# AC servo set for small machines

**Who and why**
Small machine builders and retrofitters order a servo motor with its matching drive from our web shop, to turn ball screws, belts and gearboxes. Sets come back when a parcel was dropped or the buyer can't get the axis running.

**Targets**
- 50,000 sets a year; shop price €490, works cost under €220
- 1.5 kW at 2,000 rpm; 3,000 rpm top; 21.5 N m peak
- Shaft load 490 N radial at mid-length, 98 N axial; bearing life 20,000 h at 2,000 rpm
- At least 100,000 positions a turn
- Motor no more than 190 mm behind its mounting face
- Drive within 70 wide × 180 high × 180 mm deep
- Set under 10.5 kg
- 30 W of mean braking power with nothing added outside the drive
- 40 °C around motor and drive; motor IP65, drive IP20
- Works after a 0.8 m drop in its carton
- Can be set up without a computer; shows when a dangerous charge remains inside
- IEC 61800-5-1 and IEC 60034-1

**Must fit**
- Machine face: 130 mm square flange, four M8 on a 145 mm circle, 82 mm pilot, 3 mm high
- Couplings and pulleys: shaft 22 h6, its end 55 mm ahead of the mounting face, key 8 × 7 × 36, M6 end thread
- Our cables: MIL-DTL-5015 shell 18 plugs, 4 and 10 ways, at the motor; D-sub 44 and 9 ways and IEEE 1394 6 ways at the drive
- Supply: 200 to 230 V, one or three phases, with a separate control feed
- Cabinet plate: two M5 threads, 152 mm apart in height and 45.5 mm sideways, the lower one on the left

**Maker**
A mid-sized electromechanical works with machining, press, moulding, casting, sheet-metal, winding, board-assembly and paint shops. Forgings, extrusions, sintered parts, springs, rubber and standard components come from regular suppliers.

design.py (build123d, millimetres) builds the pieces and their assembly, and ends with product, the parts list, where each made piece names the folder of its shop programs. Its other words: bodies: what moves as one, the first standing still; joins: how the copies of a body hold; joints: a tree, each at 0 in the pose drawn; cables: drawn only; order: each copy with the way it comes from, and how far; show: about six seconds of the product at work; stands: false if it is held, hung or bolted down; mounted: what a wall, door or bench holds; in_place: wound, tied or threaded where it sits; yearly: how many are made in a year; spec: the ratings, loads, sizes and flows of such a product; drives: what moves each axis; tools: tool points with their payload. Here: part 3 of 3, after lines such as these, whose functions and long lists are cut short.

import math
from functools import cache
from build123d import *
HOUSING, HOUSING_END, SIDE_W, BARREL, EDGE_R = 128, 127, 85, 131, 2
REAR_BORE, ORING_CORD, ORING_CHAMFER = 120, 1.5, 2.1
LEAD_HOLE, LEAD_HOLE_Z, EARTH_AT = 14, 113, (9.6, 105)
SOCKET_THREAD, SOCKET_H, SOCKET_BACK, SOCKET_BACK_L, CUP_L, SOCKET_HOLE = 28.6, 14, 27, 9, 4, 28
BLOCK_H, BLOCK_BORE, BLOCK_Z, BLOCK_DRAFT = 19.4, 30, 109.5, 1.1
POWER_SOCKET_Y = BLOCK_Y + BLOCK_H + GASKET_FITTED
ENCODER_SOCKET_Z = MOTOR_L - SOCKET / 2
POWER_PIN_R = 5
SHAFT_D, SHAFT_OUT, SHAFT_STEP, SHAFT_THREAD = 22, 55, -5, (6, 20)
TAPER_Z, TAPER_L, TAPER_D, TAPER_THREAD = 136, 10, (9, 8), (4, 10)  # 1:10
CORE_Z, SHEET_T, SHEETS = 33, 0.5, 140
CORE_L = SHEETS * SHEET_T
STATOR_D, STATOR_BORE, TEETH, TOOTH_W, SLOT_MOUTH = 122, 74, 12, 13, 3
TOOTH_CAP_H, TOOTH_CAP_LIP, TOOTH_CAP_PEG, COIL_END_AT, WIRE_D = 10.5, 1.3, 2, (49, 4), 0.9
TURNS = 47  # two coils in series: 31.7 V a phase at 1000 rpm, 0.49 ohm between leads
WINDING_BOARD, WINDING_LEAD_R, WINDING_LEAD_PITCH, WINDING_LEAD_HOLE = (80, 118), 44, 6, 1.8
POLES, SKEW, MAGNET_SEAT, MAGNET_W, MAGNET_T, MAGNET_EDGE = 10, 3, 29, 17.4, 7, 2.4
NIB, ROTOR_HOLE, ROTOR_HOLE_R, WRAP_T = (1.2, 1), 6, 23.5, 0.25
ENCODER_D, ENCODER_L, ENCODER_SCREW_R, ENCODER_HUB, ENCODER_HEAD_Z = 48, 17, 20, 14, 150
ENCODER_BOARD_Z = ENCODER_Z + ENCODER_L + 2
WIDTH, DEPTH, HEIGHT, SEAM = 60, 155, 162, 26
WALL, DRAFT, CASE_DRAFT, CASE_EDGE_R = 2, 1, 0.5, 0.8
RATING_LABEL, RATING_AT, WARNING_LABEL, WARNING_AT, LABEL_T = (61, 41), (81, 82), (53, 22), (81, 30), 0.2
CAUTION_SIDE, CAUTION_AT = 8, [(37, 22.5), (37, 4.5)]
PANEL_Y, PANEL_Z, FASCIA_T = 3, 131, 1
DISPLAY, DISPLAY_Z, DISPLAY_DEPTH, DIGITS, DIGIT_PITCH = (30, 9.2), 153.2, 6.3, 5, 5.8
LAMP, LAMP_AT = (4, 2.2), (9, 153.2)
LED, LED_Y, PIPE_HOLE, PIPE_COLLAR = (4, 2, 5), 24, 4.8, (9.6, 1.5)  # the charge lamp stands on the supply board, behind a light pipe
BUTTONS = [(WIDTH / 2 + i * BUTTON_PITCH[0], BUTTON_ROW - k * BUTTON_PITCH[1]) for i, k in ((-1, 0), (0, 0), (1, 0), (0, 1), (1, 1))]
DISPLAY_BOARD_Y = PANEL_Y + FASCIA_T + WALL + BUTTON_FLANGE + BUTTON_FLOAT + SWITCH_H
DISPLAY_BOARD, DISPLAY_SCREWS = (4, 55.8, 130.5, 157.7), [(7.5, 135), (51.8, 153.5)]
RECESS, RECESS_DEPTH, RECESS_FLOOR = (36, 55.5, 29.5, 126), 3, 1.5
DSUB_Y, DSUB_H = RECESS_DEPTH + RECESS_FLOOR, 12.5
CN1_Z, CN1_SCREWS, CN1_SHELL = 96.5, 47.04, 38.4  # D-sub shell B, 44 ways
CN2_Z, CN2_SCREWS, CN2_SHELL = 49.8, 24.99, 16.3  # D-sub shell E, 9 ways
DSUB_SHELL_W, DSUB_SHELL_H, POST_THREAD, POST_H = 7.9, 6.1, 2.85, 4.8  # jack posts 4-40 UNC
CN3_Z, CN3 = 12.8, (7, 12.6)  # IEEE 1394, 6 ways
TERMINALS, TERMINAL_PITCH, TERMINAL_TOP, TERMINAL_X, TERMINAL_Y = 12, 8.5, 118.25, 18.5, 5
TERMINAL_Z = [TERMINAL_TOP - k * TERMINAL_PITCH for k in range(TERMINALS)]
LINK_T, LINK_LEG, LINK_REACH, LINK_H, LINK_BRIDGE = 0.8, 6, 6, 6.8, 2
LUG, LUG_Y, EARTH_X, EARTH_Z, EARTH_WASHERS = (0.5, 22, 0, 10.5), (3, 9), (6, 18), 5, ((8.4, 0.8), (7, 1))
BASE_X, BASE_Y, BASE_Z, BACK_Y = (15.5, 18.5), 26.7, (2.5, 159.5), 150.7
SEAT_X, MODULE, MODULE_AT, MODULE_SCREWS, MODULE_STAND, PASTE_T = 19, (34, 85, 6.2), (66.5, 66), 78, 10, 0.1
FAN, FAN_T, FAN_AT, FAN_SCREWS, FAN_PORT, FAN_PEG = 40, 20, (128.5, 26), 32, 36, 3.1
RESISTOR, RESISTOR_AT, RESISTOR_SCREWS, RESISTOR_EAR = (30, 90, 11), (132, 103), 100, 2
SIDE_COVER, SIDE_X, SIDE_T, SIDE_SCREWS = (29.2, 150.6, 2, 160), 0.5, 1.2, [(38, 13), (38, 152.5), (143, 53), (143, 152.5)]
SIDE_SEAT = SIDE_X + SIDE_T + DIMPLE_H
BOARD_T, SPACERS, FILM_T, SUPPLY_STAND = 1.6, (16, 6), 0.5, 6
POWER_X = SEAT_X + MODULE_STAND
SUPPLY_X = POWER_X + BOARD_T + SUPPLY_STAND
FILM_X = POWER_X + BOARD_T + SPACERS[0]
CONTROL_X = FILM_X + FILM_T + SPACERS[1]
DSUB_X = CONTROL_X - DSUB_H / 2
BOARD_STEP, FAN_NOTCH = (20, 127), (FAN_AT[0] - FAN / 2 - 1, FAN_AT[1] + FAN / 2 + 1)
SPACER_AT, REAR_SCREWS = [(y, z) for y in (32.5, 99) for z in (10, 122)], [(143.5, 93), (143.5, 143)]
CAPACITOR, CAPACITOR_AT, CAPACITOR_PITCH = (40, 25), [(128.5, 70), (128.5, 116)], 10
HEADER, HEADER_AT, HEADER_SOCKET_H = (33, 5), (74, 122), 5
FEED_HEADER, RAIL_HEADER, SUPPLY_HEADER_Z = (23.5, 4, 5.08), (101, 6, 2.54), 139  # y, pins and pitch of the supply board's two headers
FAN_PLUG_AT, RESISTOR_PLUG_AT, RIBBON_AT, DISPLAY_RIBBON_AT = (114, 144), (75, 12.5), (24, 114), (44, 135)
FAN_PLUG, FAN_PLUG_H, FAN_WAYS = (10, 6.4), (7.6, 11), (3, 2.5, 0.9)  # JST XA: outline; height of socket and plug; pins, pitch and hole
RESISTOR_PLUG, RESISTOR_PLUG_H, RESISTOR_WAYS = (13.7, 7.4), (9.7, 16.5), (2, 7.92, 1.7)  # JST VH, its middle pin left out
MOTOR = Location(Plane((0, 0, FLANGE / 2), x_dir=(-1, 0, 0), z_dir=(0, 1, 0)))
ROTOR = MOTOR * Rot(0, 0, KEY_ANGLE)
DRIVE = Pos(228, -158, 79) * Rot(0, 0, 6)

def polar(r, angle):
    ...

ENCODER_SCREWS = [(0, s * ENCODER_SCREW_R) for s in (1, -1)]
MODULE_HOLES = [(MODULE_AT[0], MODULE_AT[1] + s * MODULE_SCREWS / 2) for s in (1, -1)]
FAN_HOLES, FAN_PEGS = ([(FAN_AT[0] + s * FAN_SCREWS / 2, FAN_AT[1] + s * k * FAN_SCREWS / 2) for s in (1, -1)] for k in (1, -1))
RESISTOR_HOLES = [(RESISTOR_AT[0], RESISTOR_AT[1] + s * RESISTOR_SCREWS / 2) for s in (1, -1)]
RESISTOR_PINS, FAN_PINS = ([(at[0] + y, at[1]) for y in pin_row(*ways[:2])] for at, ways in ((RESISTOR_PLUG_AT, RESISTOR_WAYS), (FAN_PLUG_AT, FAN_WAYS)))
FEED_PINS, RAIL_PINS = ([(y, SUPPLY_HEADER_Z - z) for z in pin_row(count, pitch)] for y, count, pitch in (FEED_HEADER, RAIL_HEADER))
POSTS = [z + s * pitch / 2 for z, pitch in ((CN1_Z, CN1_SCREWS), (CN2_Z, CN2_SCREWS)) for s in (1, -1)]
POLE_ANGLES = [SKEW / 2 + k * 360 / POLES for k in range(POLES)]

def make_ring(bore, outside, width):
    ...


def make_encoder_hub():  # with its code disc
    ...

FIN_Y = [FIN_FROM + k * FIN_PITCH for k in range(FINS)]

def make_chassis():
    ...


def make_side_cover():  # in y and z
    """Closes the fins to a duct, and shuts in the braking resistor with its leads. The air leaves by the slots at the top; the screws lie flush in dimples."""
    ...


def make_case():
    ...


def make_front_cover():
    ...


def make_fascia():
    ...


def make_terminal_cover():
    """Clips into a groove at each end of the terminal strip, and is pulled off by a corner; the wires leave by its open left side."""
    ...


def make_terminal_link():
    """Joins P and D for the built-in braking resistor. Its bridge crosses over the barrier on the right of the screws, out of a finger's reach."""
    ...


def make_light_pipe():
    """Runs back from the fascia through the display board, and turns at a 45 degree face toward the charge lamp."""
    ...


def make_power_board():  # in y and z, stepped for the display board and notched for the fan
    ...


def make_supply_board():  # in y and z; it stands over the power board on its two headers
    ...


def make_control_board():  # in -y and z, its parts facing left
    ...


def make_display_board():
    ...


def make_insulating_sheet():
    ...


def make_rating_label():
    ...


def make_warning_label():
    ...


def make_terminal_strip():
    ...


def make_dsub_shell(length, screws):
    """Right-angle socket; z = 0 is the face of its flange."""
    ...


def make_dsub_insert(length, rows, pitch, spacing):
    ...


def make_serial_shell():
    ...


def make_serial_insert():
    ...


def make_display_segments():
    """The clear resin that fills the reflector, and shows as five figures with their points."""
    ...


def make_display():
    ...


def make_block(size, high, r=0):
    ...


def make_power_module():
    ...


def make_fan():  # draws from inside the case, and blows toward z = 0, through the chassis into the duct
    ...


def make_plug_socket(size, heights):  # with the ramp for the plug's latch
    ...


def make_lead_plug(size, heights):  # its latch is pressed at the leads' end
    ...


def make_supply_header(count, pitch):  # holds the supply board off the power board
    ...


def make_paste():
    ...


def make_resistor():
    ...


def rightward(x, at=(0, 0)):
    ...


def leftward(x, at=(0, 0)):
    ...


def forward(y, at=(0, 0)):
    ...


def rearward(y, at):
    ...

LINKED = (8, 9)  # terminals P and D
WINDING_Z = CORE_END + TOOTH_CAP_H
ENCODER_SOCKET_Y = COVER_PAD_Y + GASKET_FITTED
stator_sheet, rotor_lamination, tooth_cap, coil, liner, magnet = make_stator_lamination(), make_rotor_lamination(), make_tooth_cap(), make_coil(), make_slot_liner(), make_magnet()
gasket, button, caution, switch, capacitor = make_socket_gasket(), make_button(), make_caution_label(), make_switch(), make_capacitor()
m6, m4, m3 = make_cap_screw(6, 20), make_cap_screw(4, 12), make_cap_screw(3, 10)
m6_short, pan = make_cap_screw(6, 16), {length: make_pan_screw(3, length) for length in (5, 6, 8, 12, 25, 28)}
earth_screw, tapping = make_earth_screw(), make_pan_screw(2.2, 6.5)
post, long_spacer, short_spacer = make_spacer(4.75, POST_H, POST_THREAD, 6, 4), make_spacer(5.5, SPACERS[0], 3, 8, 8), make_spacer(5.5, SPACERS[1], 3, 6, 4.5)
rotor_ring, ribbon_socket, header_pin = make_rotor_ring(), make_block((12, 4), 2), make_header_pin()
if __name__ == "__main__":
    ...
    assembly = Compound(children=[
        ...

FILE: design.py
        *[ROTOR * Pos(0, 0, CORE_Z + row * CORE_L / 2) * Rot(0, 0, a - row * SKEW) * magnet for row in (0, 1) for a in POLE_ANGLES],  # Rotor magnet
        ROTOR * Pos(0, 0, CORE_Z) * make_ring(2 * (MAGNET_SEAT + MAGNET_T), 2 * (MAGNET_SEAT + MAGNET_T + WRAP_T), CORE_L),  # Magnet wrap-1
        ROTOR * Pos(0, 0, TAPER_Z) * make_encoder_hub(),  # Encoder hub-1
        ROTOR * Pos(0, 0, ENCODER_HEAD_Z) * m4,  # Hub screw-1
        DRIVE * make_chassis(),  # Chassis-1
        DRIVE * make_case(),  # Case-1
        DRIVE * make_front_cover(),  # Front cover-1
        DRIVE * make_fascia(),  # Fascia-1
        DRIVE * make_terminal_cover(),  # Terminal cover-1
        *[forward(PANEL_Y + FASCIA_T + WALL, at) * button for at in BUTTONS[:-1]],  # Grey button
        forward(PANEL_Y + FASCIA_T + WALL, BUTTONS[-1]) * button,  # Blue button-1
        rightward(WIDTH, RATING_AT) * make_rating_label(),  # Rating label-1
        rightward(WIDTH, WARNING_AT) * make_warning_label(),  # Warning label-1
        *[forward(0, at) * caution for at in CAUTION_AT],  # Caution label
        *[forward(LUG_Y[0], (x, EARTH_Z)) * earth_screw for x in EARTH_X],  # Earth screw
        rightward(BASE_X[1], FAN_AT) * make_fan(),  # Fan-1
        *[rightward(BASE_X[1] + FAN_T, at) * pan[25] for at in FAN_HOLES],  # Fan screw
        rightward(SIDE_X) * make_side_cover(),  # Side cover-1
        *[leftward(SIDE_SEAT - SIDE_T, at) * pan[6] for at in SIDE_SCREWS],  # Side cover screw
        leftward(BASE_X[0], RESISTOR_AT) * make_resistor(),  # Braking resistor-1
        *[leftward(BASE_X[0] - RESISTOR_EAR, at) * pan[8] for at in RESISTOR_HOLES],  # Resistor screw
        rightward(POWER_X) * make_power_board(),  # Power board-1
        rightward(SEAT_X, MODULE_AT) * make_paste(),  # Thermal paste-1
        rightward(SEAT_X + PASTE_T, MODULE_AT) * make_power_module(),  # Power module-1
        *[rightward(SEAT_X + PASTE_T + MODULE[2], at) * pan[12] for at in MODULE_HOLES],  # Module screw
        *[rightward(POWER_X + BOARD_T, at) * capacitor for at in CAPACITOR_AT],  # Bus capacitor
        DRIVE * make_terminal_strip(),  # Terminal strip-1
        forward(TERMINAL_Y, (TERMINAL_X, sum(TERMINAL_Z[k] for k in LINKED) / 2)) * make_terminal_link(),  # Terminal link-1
        *[forward(TERMINAL_Y - LINK_T * (k in LINKED), (TERMINAL_X, z)) * pan[6] for k, z in enumerate(TERMINAL_Z)],  # Terminal screw
        rightward(POWER_X + BOARD_T, FAN_PLUG_AT) * make_plug_socket(FAN_PLUG, FAN_PLUG_H),  # Fan socket-1
        rightward(POWER_X + BOARD_T, FAN_PLUG_AT) * make_lead_plug(FAN_PLUG, FAN_PLUG_H),  # Fan plug-1
        leftward(POWER_X, RESISTOR_PLUG_AT) * make_plug_socket(RESISTOR_PLUG, RESISTOR_PLUG_H),  # Resistor socket-1
        leftward(POWER_X, RESISTOR_PLUG_AT) * make_lead_plug(RESISTOR_PLUG, RESISTOR_PLUG_H),  # Resistor plug-1
        rightward(SUPPLY_X) * make_supply_board(),  # Supply board-1
        rightward(POWER_X + BOARD_T, (FEED_HEADER[0], SUPPLY_HEADER_Z)) * make_supply_header(*FEED_HEADER[1:]),  # Feed header-1
        *[rightward(POWER_X + BOARD_T, at) * header_pin for at in FEED_PINS],  # Feed header pin
        rightward(POWER_X + BOARD_T, (RAIL_HEADER[0], SUPPLY_HEADER_Z)) * make_supply_header(*RAIL_HEADER[1:]),  # Rail header-1
        *[rightward(POWER_X + BOARD_T, at) * header_pin for at in RAIL_PINS],  # Rail header pin
        rightward(POWER_X + BOARD_T, HEADER_AT) * make_block(HEADER, CONTROL_X - HEADER_SOCKET_H - POWER_X - BOARD_T),  # Stacking header-1
        *[rightward(POWER_X + BOARD_T, at) * pan[8] for at in REAR_SCREWS],  # Power board screw
        *[rightward(POWER_X + BOARD_T, at) * long_spacer for at in SPACER_AT],  # Long spacer
        rightward(FILM_X) * make_insulating_sheet(),  # Insulating sheet-1
        *[rightward(FILM_X + FILM_T, at) * short_spacer for at in SPACER_AT],  # Short spacer
        leftward(CONTROL_X + BOARD_T) * make_control_board(),  # Control board-1
        *[rightward(CONTROL_X + BOARD_T, at) * pan[5] for at in SPACER_AT],  # Control board screw
        leftward(CONTROL_X, HEADER_AT) * make_block(HEADER, HEADER_SOCKET_H),  # Header socket-1
        forward(DSUB_Y, (DSUB_X, CN1_Z)) * make_dsub_shell(CN1_SHELL, CN1_SCREWS),  # Signal socket-1
        forward(DSUB_Y, (DSUB_X, CN1_Z)) * make_dsub_insert(CN1_SHELL, [(15, 0.25), (15, -0.25), (14, -0.25)], 2.29, 1.98),  # Signal socket insert-1
        forward(DSUB_Y, (DSUB_X, CN2_Z)) * make_dsub_shell(CN2_SHELL, CN2_SCREWS),  # Feedback socket-1
        forward(DSUB_Y, (DSUB_X, CN2_Z)) * make_dsub_insert(CN2_SHELL, [(5, 0), (4, 0)], 2.77, 2.84),  # Feedback socket insert-1
        forward(0.3, (DSUB_X, CN3_Z)) * make_serial_shell(),  # Serial socket-1
        forward(0.3, (DSUB_X, CN3_Z)) * make_serial_insert(),  # Serial socket insert-1
        *[forward(RECESS_DEPTH, (DSUB_X, z)) * post for z in POSTS],  # Jack post
        *[place * ribbon_socket for place in (leftward(CONTROL_X, RIBBON_AT), rearward(DISPLAY_BOARD_Y + BOARD_T, DISPLAY_RIBBON_AT))],  # Ribbon socket
        forward(DISPLAY_BOARD_Y + BOARD_T) * make_display_board(),  # Display board-1
        *[rearward(DISPLAY_BOARD_Y + BOARD_T, at) * tapping for at in DISPLAY_SCREWS],  # Display board screw
        forward(DISPLAY_BOARD_Y, (WIDTH / 2, DISPLAY_Z)) * make_display(),  # Display-1
        forward(DISPLAY_BOARD_Y, (WIDTH / 2, DISPLAY_Z)) * make_display_segments(),  # Display segments-1
        leftward(SUPPLY_X, (LED_Y, LAMP_AT[1])) * make_block(LED[:2], LED[2], 0.4),  # Charge lamp-1
        DRIVE * Pos(LAMP_AT[0], 0, LAMP_AT[1]) * make_light_pipe(),  # Light pipe-1
        *[forward(DISPLAY_BOARD_Y, at) * switch for at in BUTTONS],  # Tact switch
    ])


# ---- The product ----
def copies(name, count, first=1):
    return [f"{name}-{k}" for k in range(first, first + count)]


def spot(place, *point):
    return [round(v, 3) for v in (place * Pos(*point)).position]


def way(place, *direction):
    return [round(v, 5) for v in (place * Pos(*direction)).position - place.position]


def made(name, material, finish, **more):
    return {name: {"folder": name.lower().replace(" ", "_"), "material": material, "finish": finish, **more}}


def bought(name, what, finish=None, material=None, grams=None, **more):
    given = {"finish": finish, "material": material, "grams": grams}
    return {name: {"bought": what, **{word: value for word, value in given.items() if value}, **more}}


def thread(d, pitch, start, end, male=False):
    return {"male": male, "d": d, "pitch": pitch, "from": start, "to": end}


def spacer_threads(d, pitch, length, stud, depth):
    return [thread(d, pitch, [0, 0, 0], [0, 0, -stud], True), thread(d, pitch, [0, 0, length], [0, 0, length - depth])]


def dsub_threads(screws):
    return [thread(POST_THREAD, 0.635, [0, s * screws / 2, 0], [0, s * screws / 2, -6]) for s in (1, -1)]


def put(names, direction, travel):
    return {"put": [names] if isinstance(names, str) else names, "from": direction, "travel": travel}


def lead(place, d, finish, *points):
    """A cable through points, each with its direction, given in the motor's or the drive's own axes."""
    return {"d": d, "finish": finish, "through": [["frame", spot(place, *at), way(place, *heading)] for at, heading in points]}


AHEAD, BEHIND, ABOVE = [0, -1, 0], [0, 1, 0], [0, 0, 1]
LEFT, RIGHT, FRONT, REAR = (way(DRIVE, *v) for v in ((-1, 0, 0), (1, 0, 0), (0, -1, 0), (0, 1, 0)))
STATOR_SHEETS, ROTOR_SHEETS = copies("Stator lamination", SHEETS), copies("Rotor lamination", SHEETS)
BUS_CAPACITORS = copies("Bus capacitor", len(CAPACITOR_AT))
FEED_POSTS, RAIL_POSTS = copies("Feed header pin", len(FEED_PINS)), copies("Rail header pin", len(RAIL_PINS))
FEED, RAILS = "board stacking header 1x4, 5.08 pitch, 6 high, 600 V", "board stacking header 1x6, 2.54 pitch, 6 high"
ENCODER = "17-bit optical serial encoder, 48 mm, 1:10 taper bore, 5 V 0.15 A"
CN1, CN2, CN3_NAME = "D-sub socket 44 ways, shell B, right angle", "D-sub socket 9 ways, shell E, right angle", "IEEE 1394 socket 6 ways, right angle"
LED_DISPLAY = "LED display, five 7 mm digits, red, common cathode"
BLACK, GREY = "#1d1c1b paint", "#5c5f62 plastic"
CUPS_Y, LEAD_Z = POWER_SOCKET_Y - SOCKET_BACK_L - CUP_L, WINDING_Z + BOARD_T + 1.2
RESISTOR_X, RESISTOR_PLUG_X, FAN_PLUG_X = BASE_X[0] - RESISTOR[2] / 2, POWER_X - RESISTOR_PLUG_H[1], POWER_X + BOARD_T + FAN_PLUG_H[1]

product = {
    "name": "AC servo set, 1.5 kW: 130 flange motor and drive",
    "yearly": 50000,

    "pieces": {
        **made("Housing", "aluminium 6063-T6", "#2a2928 paint"),
        **made("Front flange", "aluminium A380", "aluminium"),
        **made("Bearing cap", "aluminium A380", BLACK),
        **made("Rear shield", "aluminium A380", BLACK),
        **made("Encoder cover", "aluminium A380", BLACK),
        **made("Connector block", "aluminium A380", "#2a2928 paint"),
        **made("Socket gasket", "rubber NBR", "black rubber"),
        **made("Nameplate", "PET", "#a9abad plastic"),
        **made("Stator lamination", "electrical steel M400-50A", "steel"),
        **made("Tooth cap", "PA6-GF30 V0", "#e6dcc0 plastic"),
        **made("Winding board", "FR4", "green plastic"),
        **made("Spring plate", "stainless spring steel 301", "stainless steel"),
        **made("Shaft", "steel C45", "steel"),
        **made("Seal sleeve", "bearing steel 100Cr6", "steel"),
        **made("Rotor lamination", "electrical steel M400-50A", "steel"),
        **made("Rotor ring", "stainless steel 303", "stainless steel"),
        **made("Chassis", "aluminium A380", "aluminium"),
        **made("Side cover", "aluminium 5052-H32", "aluminium"),
        **made("Case", "PC-ABS V0", GREY),
        **made("Front cover", "PC-ABS V0", GREY),
        **made("Fascia", "PC V0", "#2b2e2a plastic"),
        **made("Light pipe", "PC V0", "#6e2a2a plastic"),
        **made("Terminal cover", "PC V0", "#24231c plastic"),
        **made("Grey button", "silicone", "#9a9894 plastic", folder="button"),
        **made("Blue button", "silicone", "#1585cf plastic", folder="button"),
        **made("Rating label", "PET", "#d5dde6 plastic"),
        **made("Warning label", "PET", "#c8d0d6 plastic"),
        **made("Caution label", "PET", "#e3d534 plastic"),
        **made("Terminal link", "brass C260", "nickel"),
        **made("Insulating sheet", "PC V0", "#202020 plastic"),
        **made("Power board", "FR4", "green plastic"),
        **made("Supply board", "FR4", "green plastic"),
        **made("Control board", "FR4", "green plastic"),
        **made("Display board", "FR4", "green plastic"),
        **bought("Power socket", "circular socket MS3102A18-10P, 4 pins, 23 A", BLACK, "aluminium", 32),
        **bought("Encoder socket", "circular socket MS3102A18-1P, 10 pins", BLACK, "aluminium", 30),
        **bought("Earth tag", "toothed solder tag M3", "tin", "brass", 0.3),
        **bought("Lead grommet", "grommet for 14 hole, 4 wall", "black rubber", "silicone", 0.4),
        **bought("Earth tag screw", "ISO7045 M3x5"),
        **bought("Power socket screw", "sealing screw M3x28, pan head with an NBR ring under it", "blackened steel", "steel", 1.7, threads=[thread(3, 0.5, [0, 0, -5], [0, 0, -28], True)]),
        **bought("Encoder socket screw", "ISO7045 M3x8", "blackened steel"),
        **bought("Flange screw", "ISO4762 M6x20", "blackened steel"),
        **bought("Shield screw", "ISO4762 M6x16", "blackened steel"),
        **bought("Cap screw", "ISO4762 M3x10", "blackened steel"),
        **bought("Cover screw", "ISO4762 M4x12", "blackened steel"),
        # The rings are drawn round, on the middle of their groove
        **bought("Cap O-ring", "ORING 79x1.5", material="rubber NBR"),
        **bought("Front O-ring", "ORING 119x1.5", material="rubber NBR"),
        **bought("Rear O-ring", "ORING 120x1.5", material="rubber NBR"),
        **bought("Cover O-ring", "ORING 81x2", material="rubber NBR"),
        **bought("Oil seal", "radial shaft seal DIN 3760 A 30x47x7", "black rubber", "rubber NBR", 11),
        **bought("Front bearing outer", "BEARING 6205-2Z C3", "steel", "steel"),
        **bought("Front bearing inner", "BEARING 6205-2Z C3", "steel", "steel"),
        **bought("Rear bearing outer", "BEARING 6204-2Z C3", "steel", "steel"),
        **bought("Rear bearing inner", "BEARING 6204-2Z C3", "steel", "steel"),
        **bought("Wave spring", "wave spring washer for 47 bearing, 0.5 thick, free height 3", "blackened steel", "spring steel", 2, flexible=True),
        **bought("Slot liner", "slot liner, aramid paper 0.25, class F", "#efe8d2 plastic", "card", 1),
        **bought("Stator coil", f"enamelled copper wire {WIRE_D}, class F, {TURNS} turns", "copper", "copper", 52),
        **bought("Encoder body", ENCODER, "aluminium", "aluminium", 55, threads=[thread(3, 0.5, [x, y, 0], [x, y, 7]) for x, y in ENCODER_SCREWS]),
        **bought("Encoder board", ENCODER, "green plastic", "FR4", 8),
        **bought("Encoder hub", ENCODER, "stainless steel", "stainless steel", 17),
        **bought("Plate screw", "ISO7045 M3x6"),
        **bought("Encoder screw", "ISO7045 M3x6"),
        **bought("Hub screw", "ISO4762 M4x12"),
        **bought("Shaft key", "parallel key DIN 6885 AB 8x7x36", "steel", "steel C45", 15),
        **bought("Rotor magnet", "NdFeB loaf magnet N38SH 17.4x7x35, nickel plated", "nickel", "NdFeB", 25),
        **bought("Magnet wrap", "resin-impregnated glass banding tape 0.25", "#c9b784 plastic", "glass fibre", 8),
        **bought("Earth screw", "pan head screw M4x8 with captive plain and spring washers", "#3f9a86 paint", "steel", 1.8, threads=[thread(4, 0.7, [0, 0, 0], [0, 0, -6.2], True)]),
        **bought("Fan", "axial fan 40x40x20 with tacho lead, 24 V 3.6 W, 25 m3/h, 250 Pa", "black plastic", "PBT-GF30 V0", 35),
        **bought("Fan screw", "ISO7045 M3x25"),
        **bought("Side cover screw", "ISO7045 M3x6"),
        **bought("Braking resistor", "aluminium-cased wirewound resistor 40 ohm 60 W, with thermal fuse", "aluminium", "aluminium", 85),
        **bought("Resistor screw", "ISO7045 M3x8"),
        **bought("Thermal paste", "heat-sink compound, 3 W/m K, spread 0.1 thick", "white plastic", "silicone", 0.7),
        **bought("Power module", "converter-inverter-brake power module with gate drivers, short-circuit trip and temperature output, 600 V 50 A, DIP 85x34", "black plastic", "epoxy", 42),
        **bought("Module screw", "ISO7045 M3x12"),
        **bought("Bus capacitor", "snap-in electrolytic capacitor 470 uF 400 V, 40x25", "#20242c plastic", "aluminium", 48),
        **bought("Terminal strip", "barrier terminal strip, 12 ways, 8.5 pitch, right angle, 300 V 25 A", "black plastic", "PA6 V0", 55,
                 threads=[thread(3, 0.5, [TERMINAL_X, TERMINAL_Y, z], [TERMINAL_X, TERMINAL_Y + 8, z]) for z in TERMINAL_Z]),
        **bought("Terminal screw", "ISO7045 M3x6"),
        **bought("Fan socket", "keyed board socket JST XA, 3 ways", "white plastic", "PA6 V0", 0.5),
        **bought("Fan plug", "keyed latching plug JST XA, 3 ways", "white plastic", "PA6 V0", 0.5),
        **bought("Resistor socket", "keyed board socket JST VH, 2 ways at 7.92 pitch, 10 A", "white plastic", "PA6 V0", 1),
        **bought("Resistor plug", "keyed latching plug JST VH, 2 ways at 7.92 pitch, 10 A", "white plastic", "PA6 V0", 1.1),
        **bought("Feed header", FEED, "black plastic", "PA6 V0", 0.3),
        **bought("Feed header pin", FEED, "tin", "brass", 0.04),
        **bought("Rail header", RAILS, "black plastic", "PA6 V0", 0.3),
        **bought("Rail header pin", RAILS, "tin", "brass", 0.04),
        **bought("Stacking header", "stacking pin header 2x13, 2.54 pitch", "black plastic", "PA6 V0", 5),
        **bought("Header socket", "low pin socket 2x13, 2.54 pitch", "black plastic", "PA6 V0", 2),
        **bought("Power board screw", "ISO7045 M3x8"),
        **bought("Long spacer", "hexagon spacer M3x16, male-female", "brass", "brass", 3.3, threads=spacer_threads(3, 0.5, SPACERS[0], 8, 8)),
        **bought("Short spacer", "hexagon spacer M3x6, male-female", "brass", "brass", 1.3, threads=spacer_threads(3, 0.5, SPACERS[1], 6, 4.5)),
        **bought("Control board screw", "ISO7045 M3x5"),
        **bought("Signal socket", CN1, "nickel", "steel", 12, threads=dsub_threads(CN1_SCREWS)),
        **bought("Signal socket insert", CN1, "black plastic", "PBT-GF30 V0", 5),
        **bought("Feedback socket", CN2, "nickel", "steel", 6, threads=dsub_threads(CN2_SCREWS)),
        **bought("Feedback socket insert", CN2, "black plastic", "PBT-GF30 V0", 2),
        **bought("Serial socket", CN3_NAME, "nickel", "steel", 2),
        **bought("Serial socket insert", CN3_NAME, "black plastic", "PBT-GF30 V0", 0.5),
        **bought("Jack post", "D-sub jack post 4-40 UNC", "nickel", "brass", 0.8, threads=spacer_threads(POST_THREAD, 0.635, POST_H, 6, 4)),
        **bought("Ribbon socket", "flat cable socket, 8 ways, 1.0 pitch", "white plastic", "PA6 V0", 0.2),
        **bought("Display board screw", "TAPPING 2.2x6.5"),
        **bought("Display", LED_DISPLAY, "#56443f plastic", "epoxy", 2.5),
        **bought("Display segments", LED_DISPLAY, "#ffb09a plastic", "epoxy", 0.4),
        **bought("Charge lamp", "rectangular LED 2x4, red, 2 V 2 mA", "#6e2a2a plastic", "epoxy", 0.1),
        **bought("Tact switch", "tact switch 4.2x3.2x2.5, 50 mA", "stainless steel", "stainless steel", 0.1),
    },
    "bodies": {
        "frame": ["Housing-1"],
        "rotor": ["Shaft-1", "Shaft key-1", "Seal sleeve-1", "Front bearing inner-1", "Rear bearing inner-1", *ROTOR_SHEETS, *copies("Rotor ring", 2), *copies("Rotor magnet", 2 * POLES), "Magnet wrap-1", "Encoder hub-1", "Hub screw-1"],
    },
    "joins": [
        # The laminations carry bonding varnish. The housing is shrunk over the stator at 150 C; the rotor's two packs are pressed on, and keyed as well
        *[[a, b, "glue"] for stack in (STATOR_SHEETS, ROTOR_SHEETS) for a, b in zip(stack, stack[1:])],
        *[[sheet, "Housing-1", "press"] for sheet in STATOR_SHEETS],
        *[[sheet, "Shaft-1", "press"] for sheet in ROTOR_SHEETS],
        # The impregnating varnish bonds liners, caps and coils all over; each has one join here
        *[[liner, STATOR_SHEETS[0], "glue"] for liner in copies("Slot liner", TEETH)],
        *[[cap, STATOR_SHEETS[0 if k < TEETH else -1], "glue"] for k, cap in enumerate(copies("Tooth cap", 2 * TEETH))],
        *[[coil, cap, "glue"] for coil, cap in zip(copies("Stator coil", TEETH), copies("Tooth cap", TEETH))],
        *[[coil, "Winding board-1", "solder"] for coil in copies("Stator coil", TEETH)],
        # The magnets are glued on the flats of the whole stack, between the nibs and the rings, and the tape on all of them; each has one join here
        *[[magnet, f"Rotor ring-{1 + k // POLES}", "glue"] for k, magnet in enumerate(copies("Rotor magnet", 2 * POLES))],
        ["Magnet wrap-1", "Rotor magnet-1", "glue"],
        *[[part, "Shaft-1", "press"] for part in (*copies("Rotor ring", 2), "Seal sleeve-1", "Front bearing inner-1", "Rear bearing inner-1", "Shaft key-1")],
        ["Front bearing outer-1", "Front flange-1", "press"],
        ["Oil seal-1", "Bearing cap-1", "press"],  # its rubber case is 0.3 oversize, and is drawn as fitted
        ["Nameplate-1", "Housing-1", "glue"],
        *[[part, "Power board-1", "solder"] for part in ("Power module-1", *BUS_CAPACITORS, "Terminal strip-1", "Fan socket-1", "Resistor socket-1", "Stacking header-1", *FEED_POSTS, *RAIL_POSTS)],
        *[[part, "Supply board-1", "solder"] for part in ("Charge lamp-1", *FEED_POSTS, *RAIL_POSTS)],
        *[[f"{part} plug-1", f"{part} socket-1", "snap"] for part in ("Fan", "Resistor")],
        *[[part, "Control board-1", "solder"] for part in ("Header socket-1", "Signal socket-1", "Feedback socket-1", "Serial socket-1", "Ribbon socket-1")],
        *[[part, "Display board-1", "solder"] for part in ("Display-1", *copies("Tact switch", 5), "Ribbon socket-2")],
        ["Light pipe-1", "Display board-1", "glue"],
        *[[can, "Power board-1", "glue"] for can in BUS_CAPACITORS],  # a bead of silicone
        ["Case-1", "Chassis-1", "snap"],
        ["Front cover-1", "Case-1", "snap"],
        ["Terminal cover-1", "Terminal strip-1", "snap"],
        *[[part, "Front cover-1", "glue"] for part in ("Fascia-1", *copies("Caution label", 2))],
        *[[label, "Case-1", "glue"] for label in ("Rating label-1", "Warning label-1")],
    ],
    # Every screw in the motor, and the drive's spacers, go in with thread lock, which has no join here
    "joints": [{"name": "shaft", "type": "hinge", "on": "frame", "moves": "rotor", "at": spot(MOTOR, 0, 0, 0), "axis": AHEAD}],
    "drives": [{"joint": "shaft", "by": ["Stator coil-1", "Rotor magnet-1"], "rated": 7.16, "peak": 21.5, "speed": 18000}],
    "tools": [{"on": "Shaft-1", "at": spot(MOTOR, 0, 0, -SHAFT_OUT / 2), "payload_kg": 50}],
    # Rails: 230 V on R, S, T, 8 A, through three 20 A fuses with varistors behind them, rectified to a 310 V bus; the bus feeds a bleeder and the charge lamp, which burns until it has run down.
    #   230 V on L1c, L2c through two 1 A fuses and a varistor to the supply board. Its flyback also draws on the bus, so the controller lives until that has run down.
    #   The flyback gives 24 V 0.45 A, and from a second winding 24 V 0.16 A, isolated and behind a resettable fuse, for the inputs on the 44-way socket.
    #   From the 24 V: the fan, 0.15 A; 15 V 0.06 A, isolated, for the gate drivers; by a step-down stage 5 V 1 A for logic, display, relay and encoder.
    #   From the 5 V: 3.3 V 0.3 A, by a regulator on each of the two large boards. All that can be touched lies 6.4 from live copper along a board and 5.5 through the air, and only parts with reinforced insulation bridge that gap.
    # Motor: the power module's three legs, 24.9 A rms and 35 A at the crest, two of them through 50 A sensors, to terminals U, V, W; from the power socket three 1.5 mm2 leads to the winding board, and earth to the housing.
    # Trips: a shunt in each pole of the bus shuts the module off at 80 A by its trip input, at a short circuit or an earth fault, and two snubbers at its legs take up the surge; the controller stops at 100 C in the module, or when the fan stands.
    # Encoder: 5 V and an RS-485 pair from the control board's 9-way socket; from the encoder socket a screened lead to the encoder's plug.
    #   The two cables between drive and motor are ordered by length, and are left out.
    # Braking resistor: the module's seventh switch, through the P-D link and the resistor plug, held to a mean of 30 W. Fan: the 24 V rail and a tacho input, through the fan plug.
    # Stop: at the emergency stop input on the 44-way socket the controller turns the upper switches off and brakes the motor by shorting it through the lower ones; its alarm output, 40 mA, drops the relay of the cabinet's contactor. There is no holding brake.
    # Earth: two screws on the chassis, one for the supply and one for the motor; the sockets' shells by two spacers.
    # Display and keys: a flat cable from the control board.
    "cables": [
        # Each phase lead lies in a loop behind the winding board, and the earth lead makes a turn in the block, so that the socket lifts 60 to be soldered
        *[lead(MOTOR, 2.2, colour, ((x * WINDING_LEAD_PITCH, WINDING_LEAD_R, LEAD_Z), (0.6 * s, -1, 0.3 * (not x))),
               *[((*polar(r, 90 - s * a), LEAD_Z + 2.4 * (not x)), (*polar(1, 90 - s * heading), 0)) for r, a, heading in ((37, 28, 118), (44, 46, 46), (51, 32, -58), (51, 12, -78))],
               ((x * 2.6, REAR_BORE / 2 - 1, LEAD_Z + 1.1 * (not x)), (0, 1, -0.15)), ((x * POWER_PIN_R, CUPS_Y, BLOCK_Z + POWER_PIN_R * (not x)), (0, 1, -0.4 * abs(x))))
          for x, s, colour in ((-1, -1, "red rubber"), (0, 1, "white rubber"), (1, 1, "black rubber"))],
        lead(MOTOR, 2.2, "green rubber", ((4.6 - EARTH_AT[0], HOUSING / 2 + 3, EARTH_AT[1]), (0.6, 0.1, -1)),
             *[((polar(12, a)[0], y, BLOCK_Z + polar(12, a)[1]), (polar(1, a + 90)[0], 0.05, polar(1, a + 90)[1])) for a, y in ((300, 68), (0, 68.5), (60, 69), (120, 69.5), (180, 70))],
             ((-6.5, 70.8, BLOCK_Z - 7), (1, 0.1, 0)), ((0, CUPS_Y, BLOCK_Z - POWER_PIN_R), (1, 0.4, 0.5))),
        # The encoder's lead makes one turn round it, so that the cover comes off far enough to unplug it
        lead(MOTOR, 3, "grey rubber", ((0, 19, ENCODER_BOARD_Z + BOARD_T + 2), (0, 1, 0)), ((-10, 29, 158), (-1, -0.1, 0)),
             *[((*polar(31, a), z), (*polar(1, a + 90), -0.1)) for a, z in ((150, 156), (210, 152), (270, 148), (330, 146), (30, 146))],
             ((6.9, ENCODER_SOCKET_Y - SOCKET_BACK_L - CUP_L, ENCODER_SOCKET_Z + 1.2), (-0.7, 0.7, 0.1))),
        # The fan's leads run up the back plate, behind the capacitors, and come to their plug in a bow that lets it be pulled
        *[lead(DRIVE, 1.2, colour, ((x, FAN_AT[0] + FAN_SCREWS / 2 - 5, FAN_AT[1] + FAN / 2), (0, 0, 1)), ((x, BACK_Y - 0.9, FAN_NOTCH[1] + 12), (0, 0, 1)), ((x, BACK_Y - 0.9, z - 6), (0, 0, 1)), ((x, BACK_Y - 7, z), (0, -1, 0)),
               ((x, BACK_Y - 14, z), (0, -1, 0)), ((x + 12, y + 4.5, z), (0, -1, 0)), ((FAN_PLUG_X, y, z), (-1, 0, 0)))
          for x, (y, z), colour in zip([BASE_X[1] + FAN_T - 4 + 1.4 * k for k in range(3)], FAN_PINS, ("red rubber", "black rubber", "yellow rubber"))],
        # The resistor's leads lie in the duct, under the side cover, between the fan's port and the fins' feet
        *[lead(DRIVE, 1.8, "white rubber", ((RESISTOR_X + s, RESISTOR_AT[0] - 10, RESISTOR_AT[1] - RESISTOR[1] / 2), (0, 0, -1)), ((RESISTOR_X + s - 2, FIN_Y[-1], FAN_NOTCH[1] - 1), (0, -1, -0.7)),
               ((RESISTOR_X + s - 5, y + 5, z + 6), (0, -1, -1.2)), ((RESISTOR_PLUG_X, y, z), (1, 0, 0)))
          for s, (y, z) in zip((1.1, -1.1), RESISTOR_PINS)],
        # The flat cable's fold lets the front cover come off far enough to unplug it; it is creased close to the display board, away from the supply board's live edge
        lead(DRIVE, 0.3, "white plastic", ((CONTROL_X - 1, RIBBON_AT[0], RIBBON_AT[1] + 2), (0, 0, 1)), ((CONTROL_X - 4, 16, 130), (-0.2, -0.1, 1)), ((DISPLAY_RIBBON_AT[0], 15.4, 152), (0, 0, 1)), ((DISPLAY_RIBBON_AT[0], 13.9, 153.5), (0, -1, 0)),
             ((DISPLAY_RIBBON_AT[0], 12.4, 152), (0, 0, -1)), ((DISPLAY_RIBBON_AT[0], DISPLAY_BOARD_Y + BOARD_T + 1, DISPLAY_RIBBON_AT[1] + 2), (0, 0, -1))),
    ],
    "order": [
        {"group": "stator", "steps": [
            {"put": STATOR_SHEETS[:1]},
            *[put(sheet, BEHIND, 2) for sheet in STATOR_SHEETS[1:]],
            put(copies("Slot liner", TEETH), BEHIND, 76),
            put(copies("Tooth cap", TEETH), AHEAD, 6),
            put(copies("Tooth cap", TEETH, TEETH + 1), BEHIND, 6),
            {"put": copies("Stator coil", TEETH), "in_place": "wound"},
            put("Winding board-1", BEHIND, 6)]},
        *[{"group": name, "steps": [{"put": pack[:1]}, *[put(sheet, BEHIND, 2) for sheet in pack[1:]]]} for name, pack in (("front pack", ROTOR_SHEETS[:SHEETS // 2]), ("rear pack", ROTOR_SHEETS[SHEETS // 2:]))],
        {"group": "wound rotor", "steps": [
            {"put": ["Shaft-1"]},
            put("Rotor ring-1", BEHIND, 118),
            put("@front pack", BEHIND, 118),
            put(copies("Rotor magnet", POLES), BEHIND, 116),
            put("@rear pack", BEHIND, 80),
            put(copies("Rotor magnet", POLES, POLES + 1), BEHIND, 80),
            put("Rotor ring-2", BEHIND, 45),
            {"put": ["Magnet wrap-1"], "in_place": "wound"}]},
        {"group": "drive end", "steps": [
            {"put": ["Front flange-1"]},
            put(["Front bearing outer-1", "Front bearing inner-1"], AHEAD, 30),
            put("Cap O-ring-1", AHEAD, 14),
            put("Bearing cap-1", AHEAD, 14),
            put(copies("Cap screw", 4), BEHIND, 25),
            put("Front O-ring-1", BEHIND, 20),
            put("@wound rotor", BEHIND, 90),
            put("Seal sleeve-1", AHEAD, 70),
            put(["Rear bearing inner-1", "Rear bearing outer-1"], BEHIND, 40)]},
        {"group": "encoder", "steps": [
            {"put": ["Encoder body-1", "Encoder hub-1", "Encoder board-1"]},
            put("Spring plate-1", AHEAD, 5),
            put(copies("Encoder screw", 2), AHEAD, 8)]},
        {"put": ["Housing-1"]},
        put("@stator", AHEAD, 108),
        # The power socket is wired while the rear is open, and the slack is drawn back and tied to the winding board
        *[put(part, ABOVE, 8) for part in ("Lead grommet-1", "Earth tag-1")],
        put("Earth tag screw-1", ABOVE, 10),
        put("Socket gasket-1", ABOVE, 22),
        put("Connector block-1", ABOVE, 8),
        put("Socket gasket-2", ABOVE, 5),
        put("Power socket-1", ABOVE, 35),
        put(copies("Power socket screw", 4), ABOVE, 48),
        put("@drive end", AHEAD, 136),
        put(copies("Flange screw", 4), AHEAD, 30),
        put("Rear O-ring-1", BEHIND, 24),
        put("Wave spring-1", BEHIND, 25),
        put("Rear shield-1", BEHIND, 40),
        put(copies("Shield screw", 4), BEHIND, 20),
        put("@encoder", BEHIND, 16),
        put("Hub screw-1", BEHIND, 25),
        put(copies("Plate screw", 2), BEHIND, 30),
        put("Cover O-ring-1", BEHIND, 32),
        put("Encoder cover-1", BEHIND, 32),
        put(copies("Cover screw", 4), BEHIND, 45),
        put("Socket gasket-3", ABOVE, 22),
        put("Encoder socket-1", ABOVE, 35),
        put(copies("Encoder socket screw", 4), ABOVE, 48),
        put("Oil seal-1", AHEAD, 62),
        put("Shaft key-1", way(ROTOR, 1, 0, 0), 8),
        put("Nameplate-1", ABOVE, 5),
        {"group": "supply stage", "steps": [
            {"put": ["Supply board-1"]},
            put("Charge lamp-1", LEFT, 10),
            put(["Feed header-1", *FEED_POSTS], LEFT, 10),
            put(["Rail header-1", *RAIL_POSTS], LEFT, 10)]},
        {"group": "power stage", "steps": [
            {"put": ["Power board-1"]},
            put(["Power module-1", "Terminal strip-1", "Resistor socket-1"], LEFT, 10),
            put([*BUS_CAPACITORS, "Stacking header-1", "Fan socket-1"], RIGHT, 10),
            put("@supply stage", RIGHT, 26)]},
        {"group": "control stage", "steps": [
            {"put": ["Control board-1"]},
            put(["Signal socket-1", "Signal socket insert-1"], LEFT, 10),
            put(["Feedback socket-1", "Feedback socket insert-1"], LEFT, 10),
            put(["Serial socket-1", "Serial socket insert-1"], LEFT, 10),
            put(["Header socket-1", "Ribbon socket-1"], LEFT, 10)]},
        {"group": "display stage", "steps": [
            {"put": ["Display board-1"]},
            put(["Display-1", "Display segments-1"], FRONT, 10),
            put(copies("Tact switch", 5), FRONT, 10),
            put("Ribbon socket-2", REAR, 10)]},
        {"group": "front", "steps": [
            {"put": ["Front cover-1"]},
            put([*copies("Grey button", 4), "Blue button-1"], REAR, 42),
            put("@display stage", REAR, 42),
            put([*copies("Display board screw", 2), "Light pipe-1"], REAR, 42),
            put(["Fascia-1", *copies("Caution label", 2)], FRONT, 10)]},
        put("Chassis-1", FRONT, 20),
        put("Braking resistor-1", LEFT, 18),
        put(copies("Resistor screw", 2), LEFT, 24),
        put("Fan-1", RIGHT, 44),
        put(copies("Fan screw", 2), RIGHT, 50),
        put("Thermal paste-1", RIGHT, 45),
        put("@power stage", RIGHT, 52),
        put(copies("Module screw", 2), RIGHT, 50),
        put(copies("Power board screw", 2) + copies("Long spacer", 4), RIGHT, 40),
        put("Fan plug-1", RIGHT, 30),
        put("Resistor plug-1", LEFT, 30),
        put("Insulating sheet-1", RIGHT, 16),
        put(copies("Short spacer", 4), RIGHT, 22),
        put("@control stage", RIGHT, 22),
        put(copies("Control board screw", 4), RIGHT, 14),
        put("Case-1", RIGHT, 62),
        put("Side cover-1", LEFT, 6),
        put(copies("Side cover screw", 4), LEFT, 12),
        put("@front", FRONT, 46),
        put(copies("Jack post", 4) + copies("Earth screw", 2), FRONT, 16),
        put("Terminal link-1", FRONT, 12),
        put(copies("Terminal screw", TERMINALS), FRONT, 18),
        put("Terminal cover-1", FRONT, 12),
        put(["Rating label-1", "Warning label-1"], RIGHT, 5),
    ],
    "show": [{"light": True, "seconds": 0.3}, *[{"move": {"shaft": 120 * k}, "seconds": 0.7} for k in (1, 2, 3)], {"move": {"shaft": 0}, "seconds": 1.2}, {"move": {"shaft": 1080}, "seconds": 2.4, "steady": True}],
    "stands": False,
    "mounted": ["Front flange-1", "Chassis-1"],
    "spec": {
        "grams": 9200,  # motor 7.5 kg, drive 1.7 kg
        "volts": 230, "watts": 1500,
        "mates": [["Front flange-1", "PCD 145"], ["Shaft-1", "M6"]],
        "loads": [{"on": "Shaft-1", "newtons": 490, "way": [0, 0, -1], "at": spot(MOTOR, 0, 0, -SHAFT_OUT / 2)}, {"on": "Shaft-1", "newtons": 98, "way": BEHIND, "at": spot(MOTOR, 0, 0, -SHAFT_OUT)}, {"joint": "shaft", "newton_metres": 21.5}],
    },
}
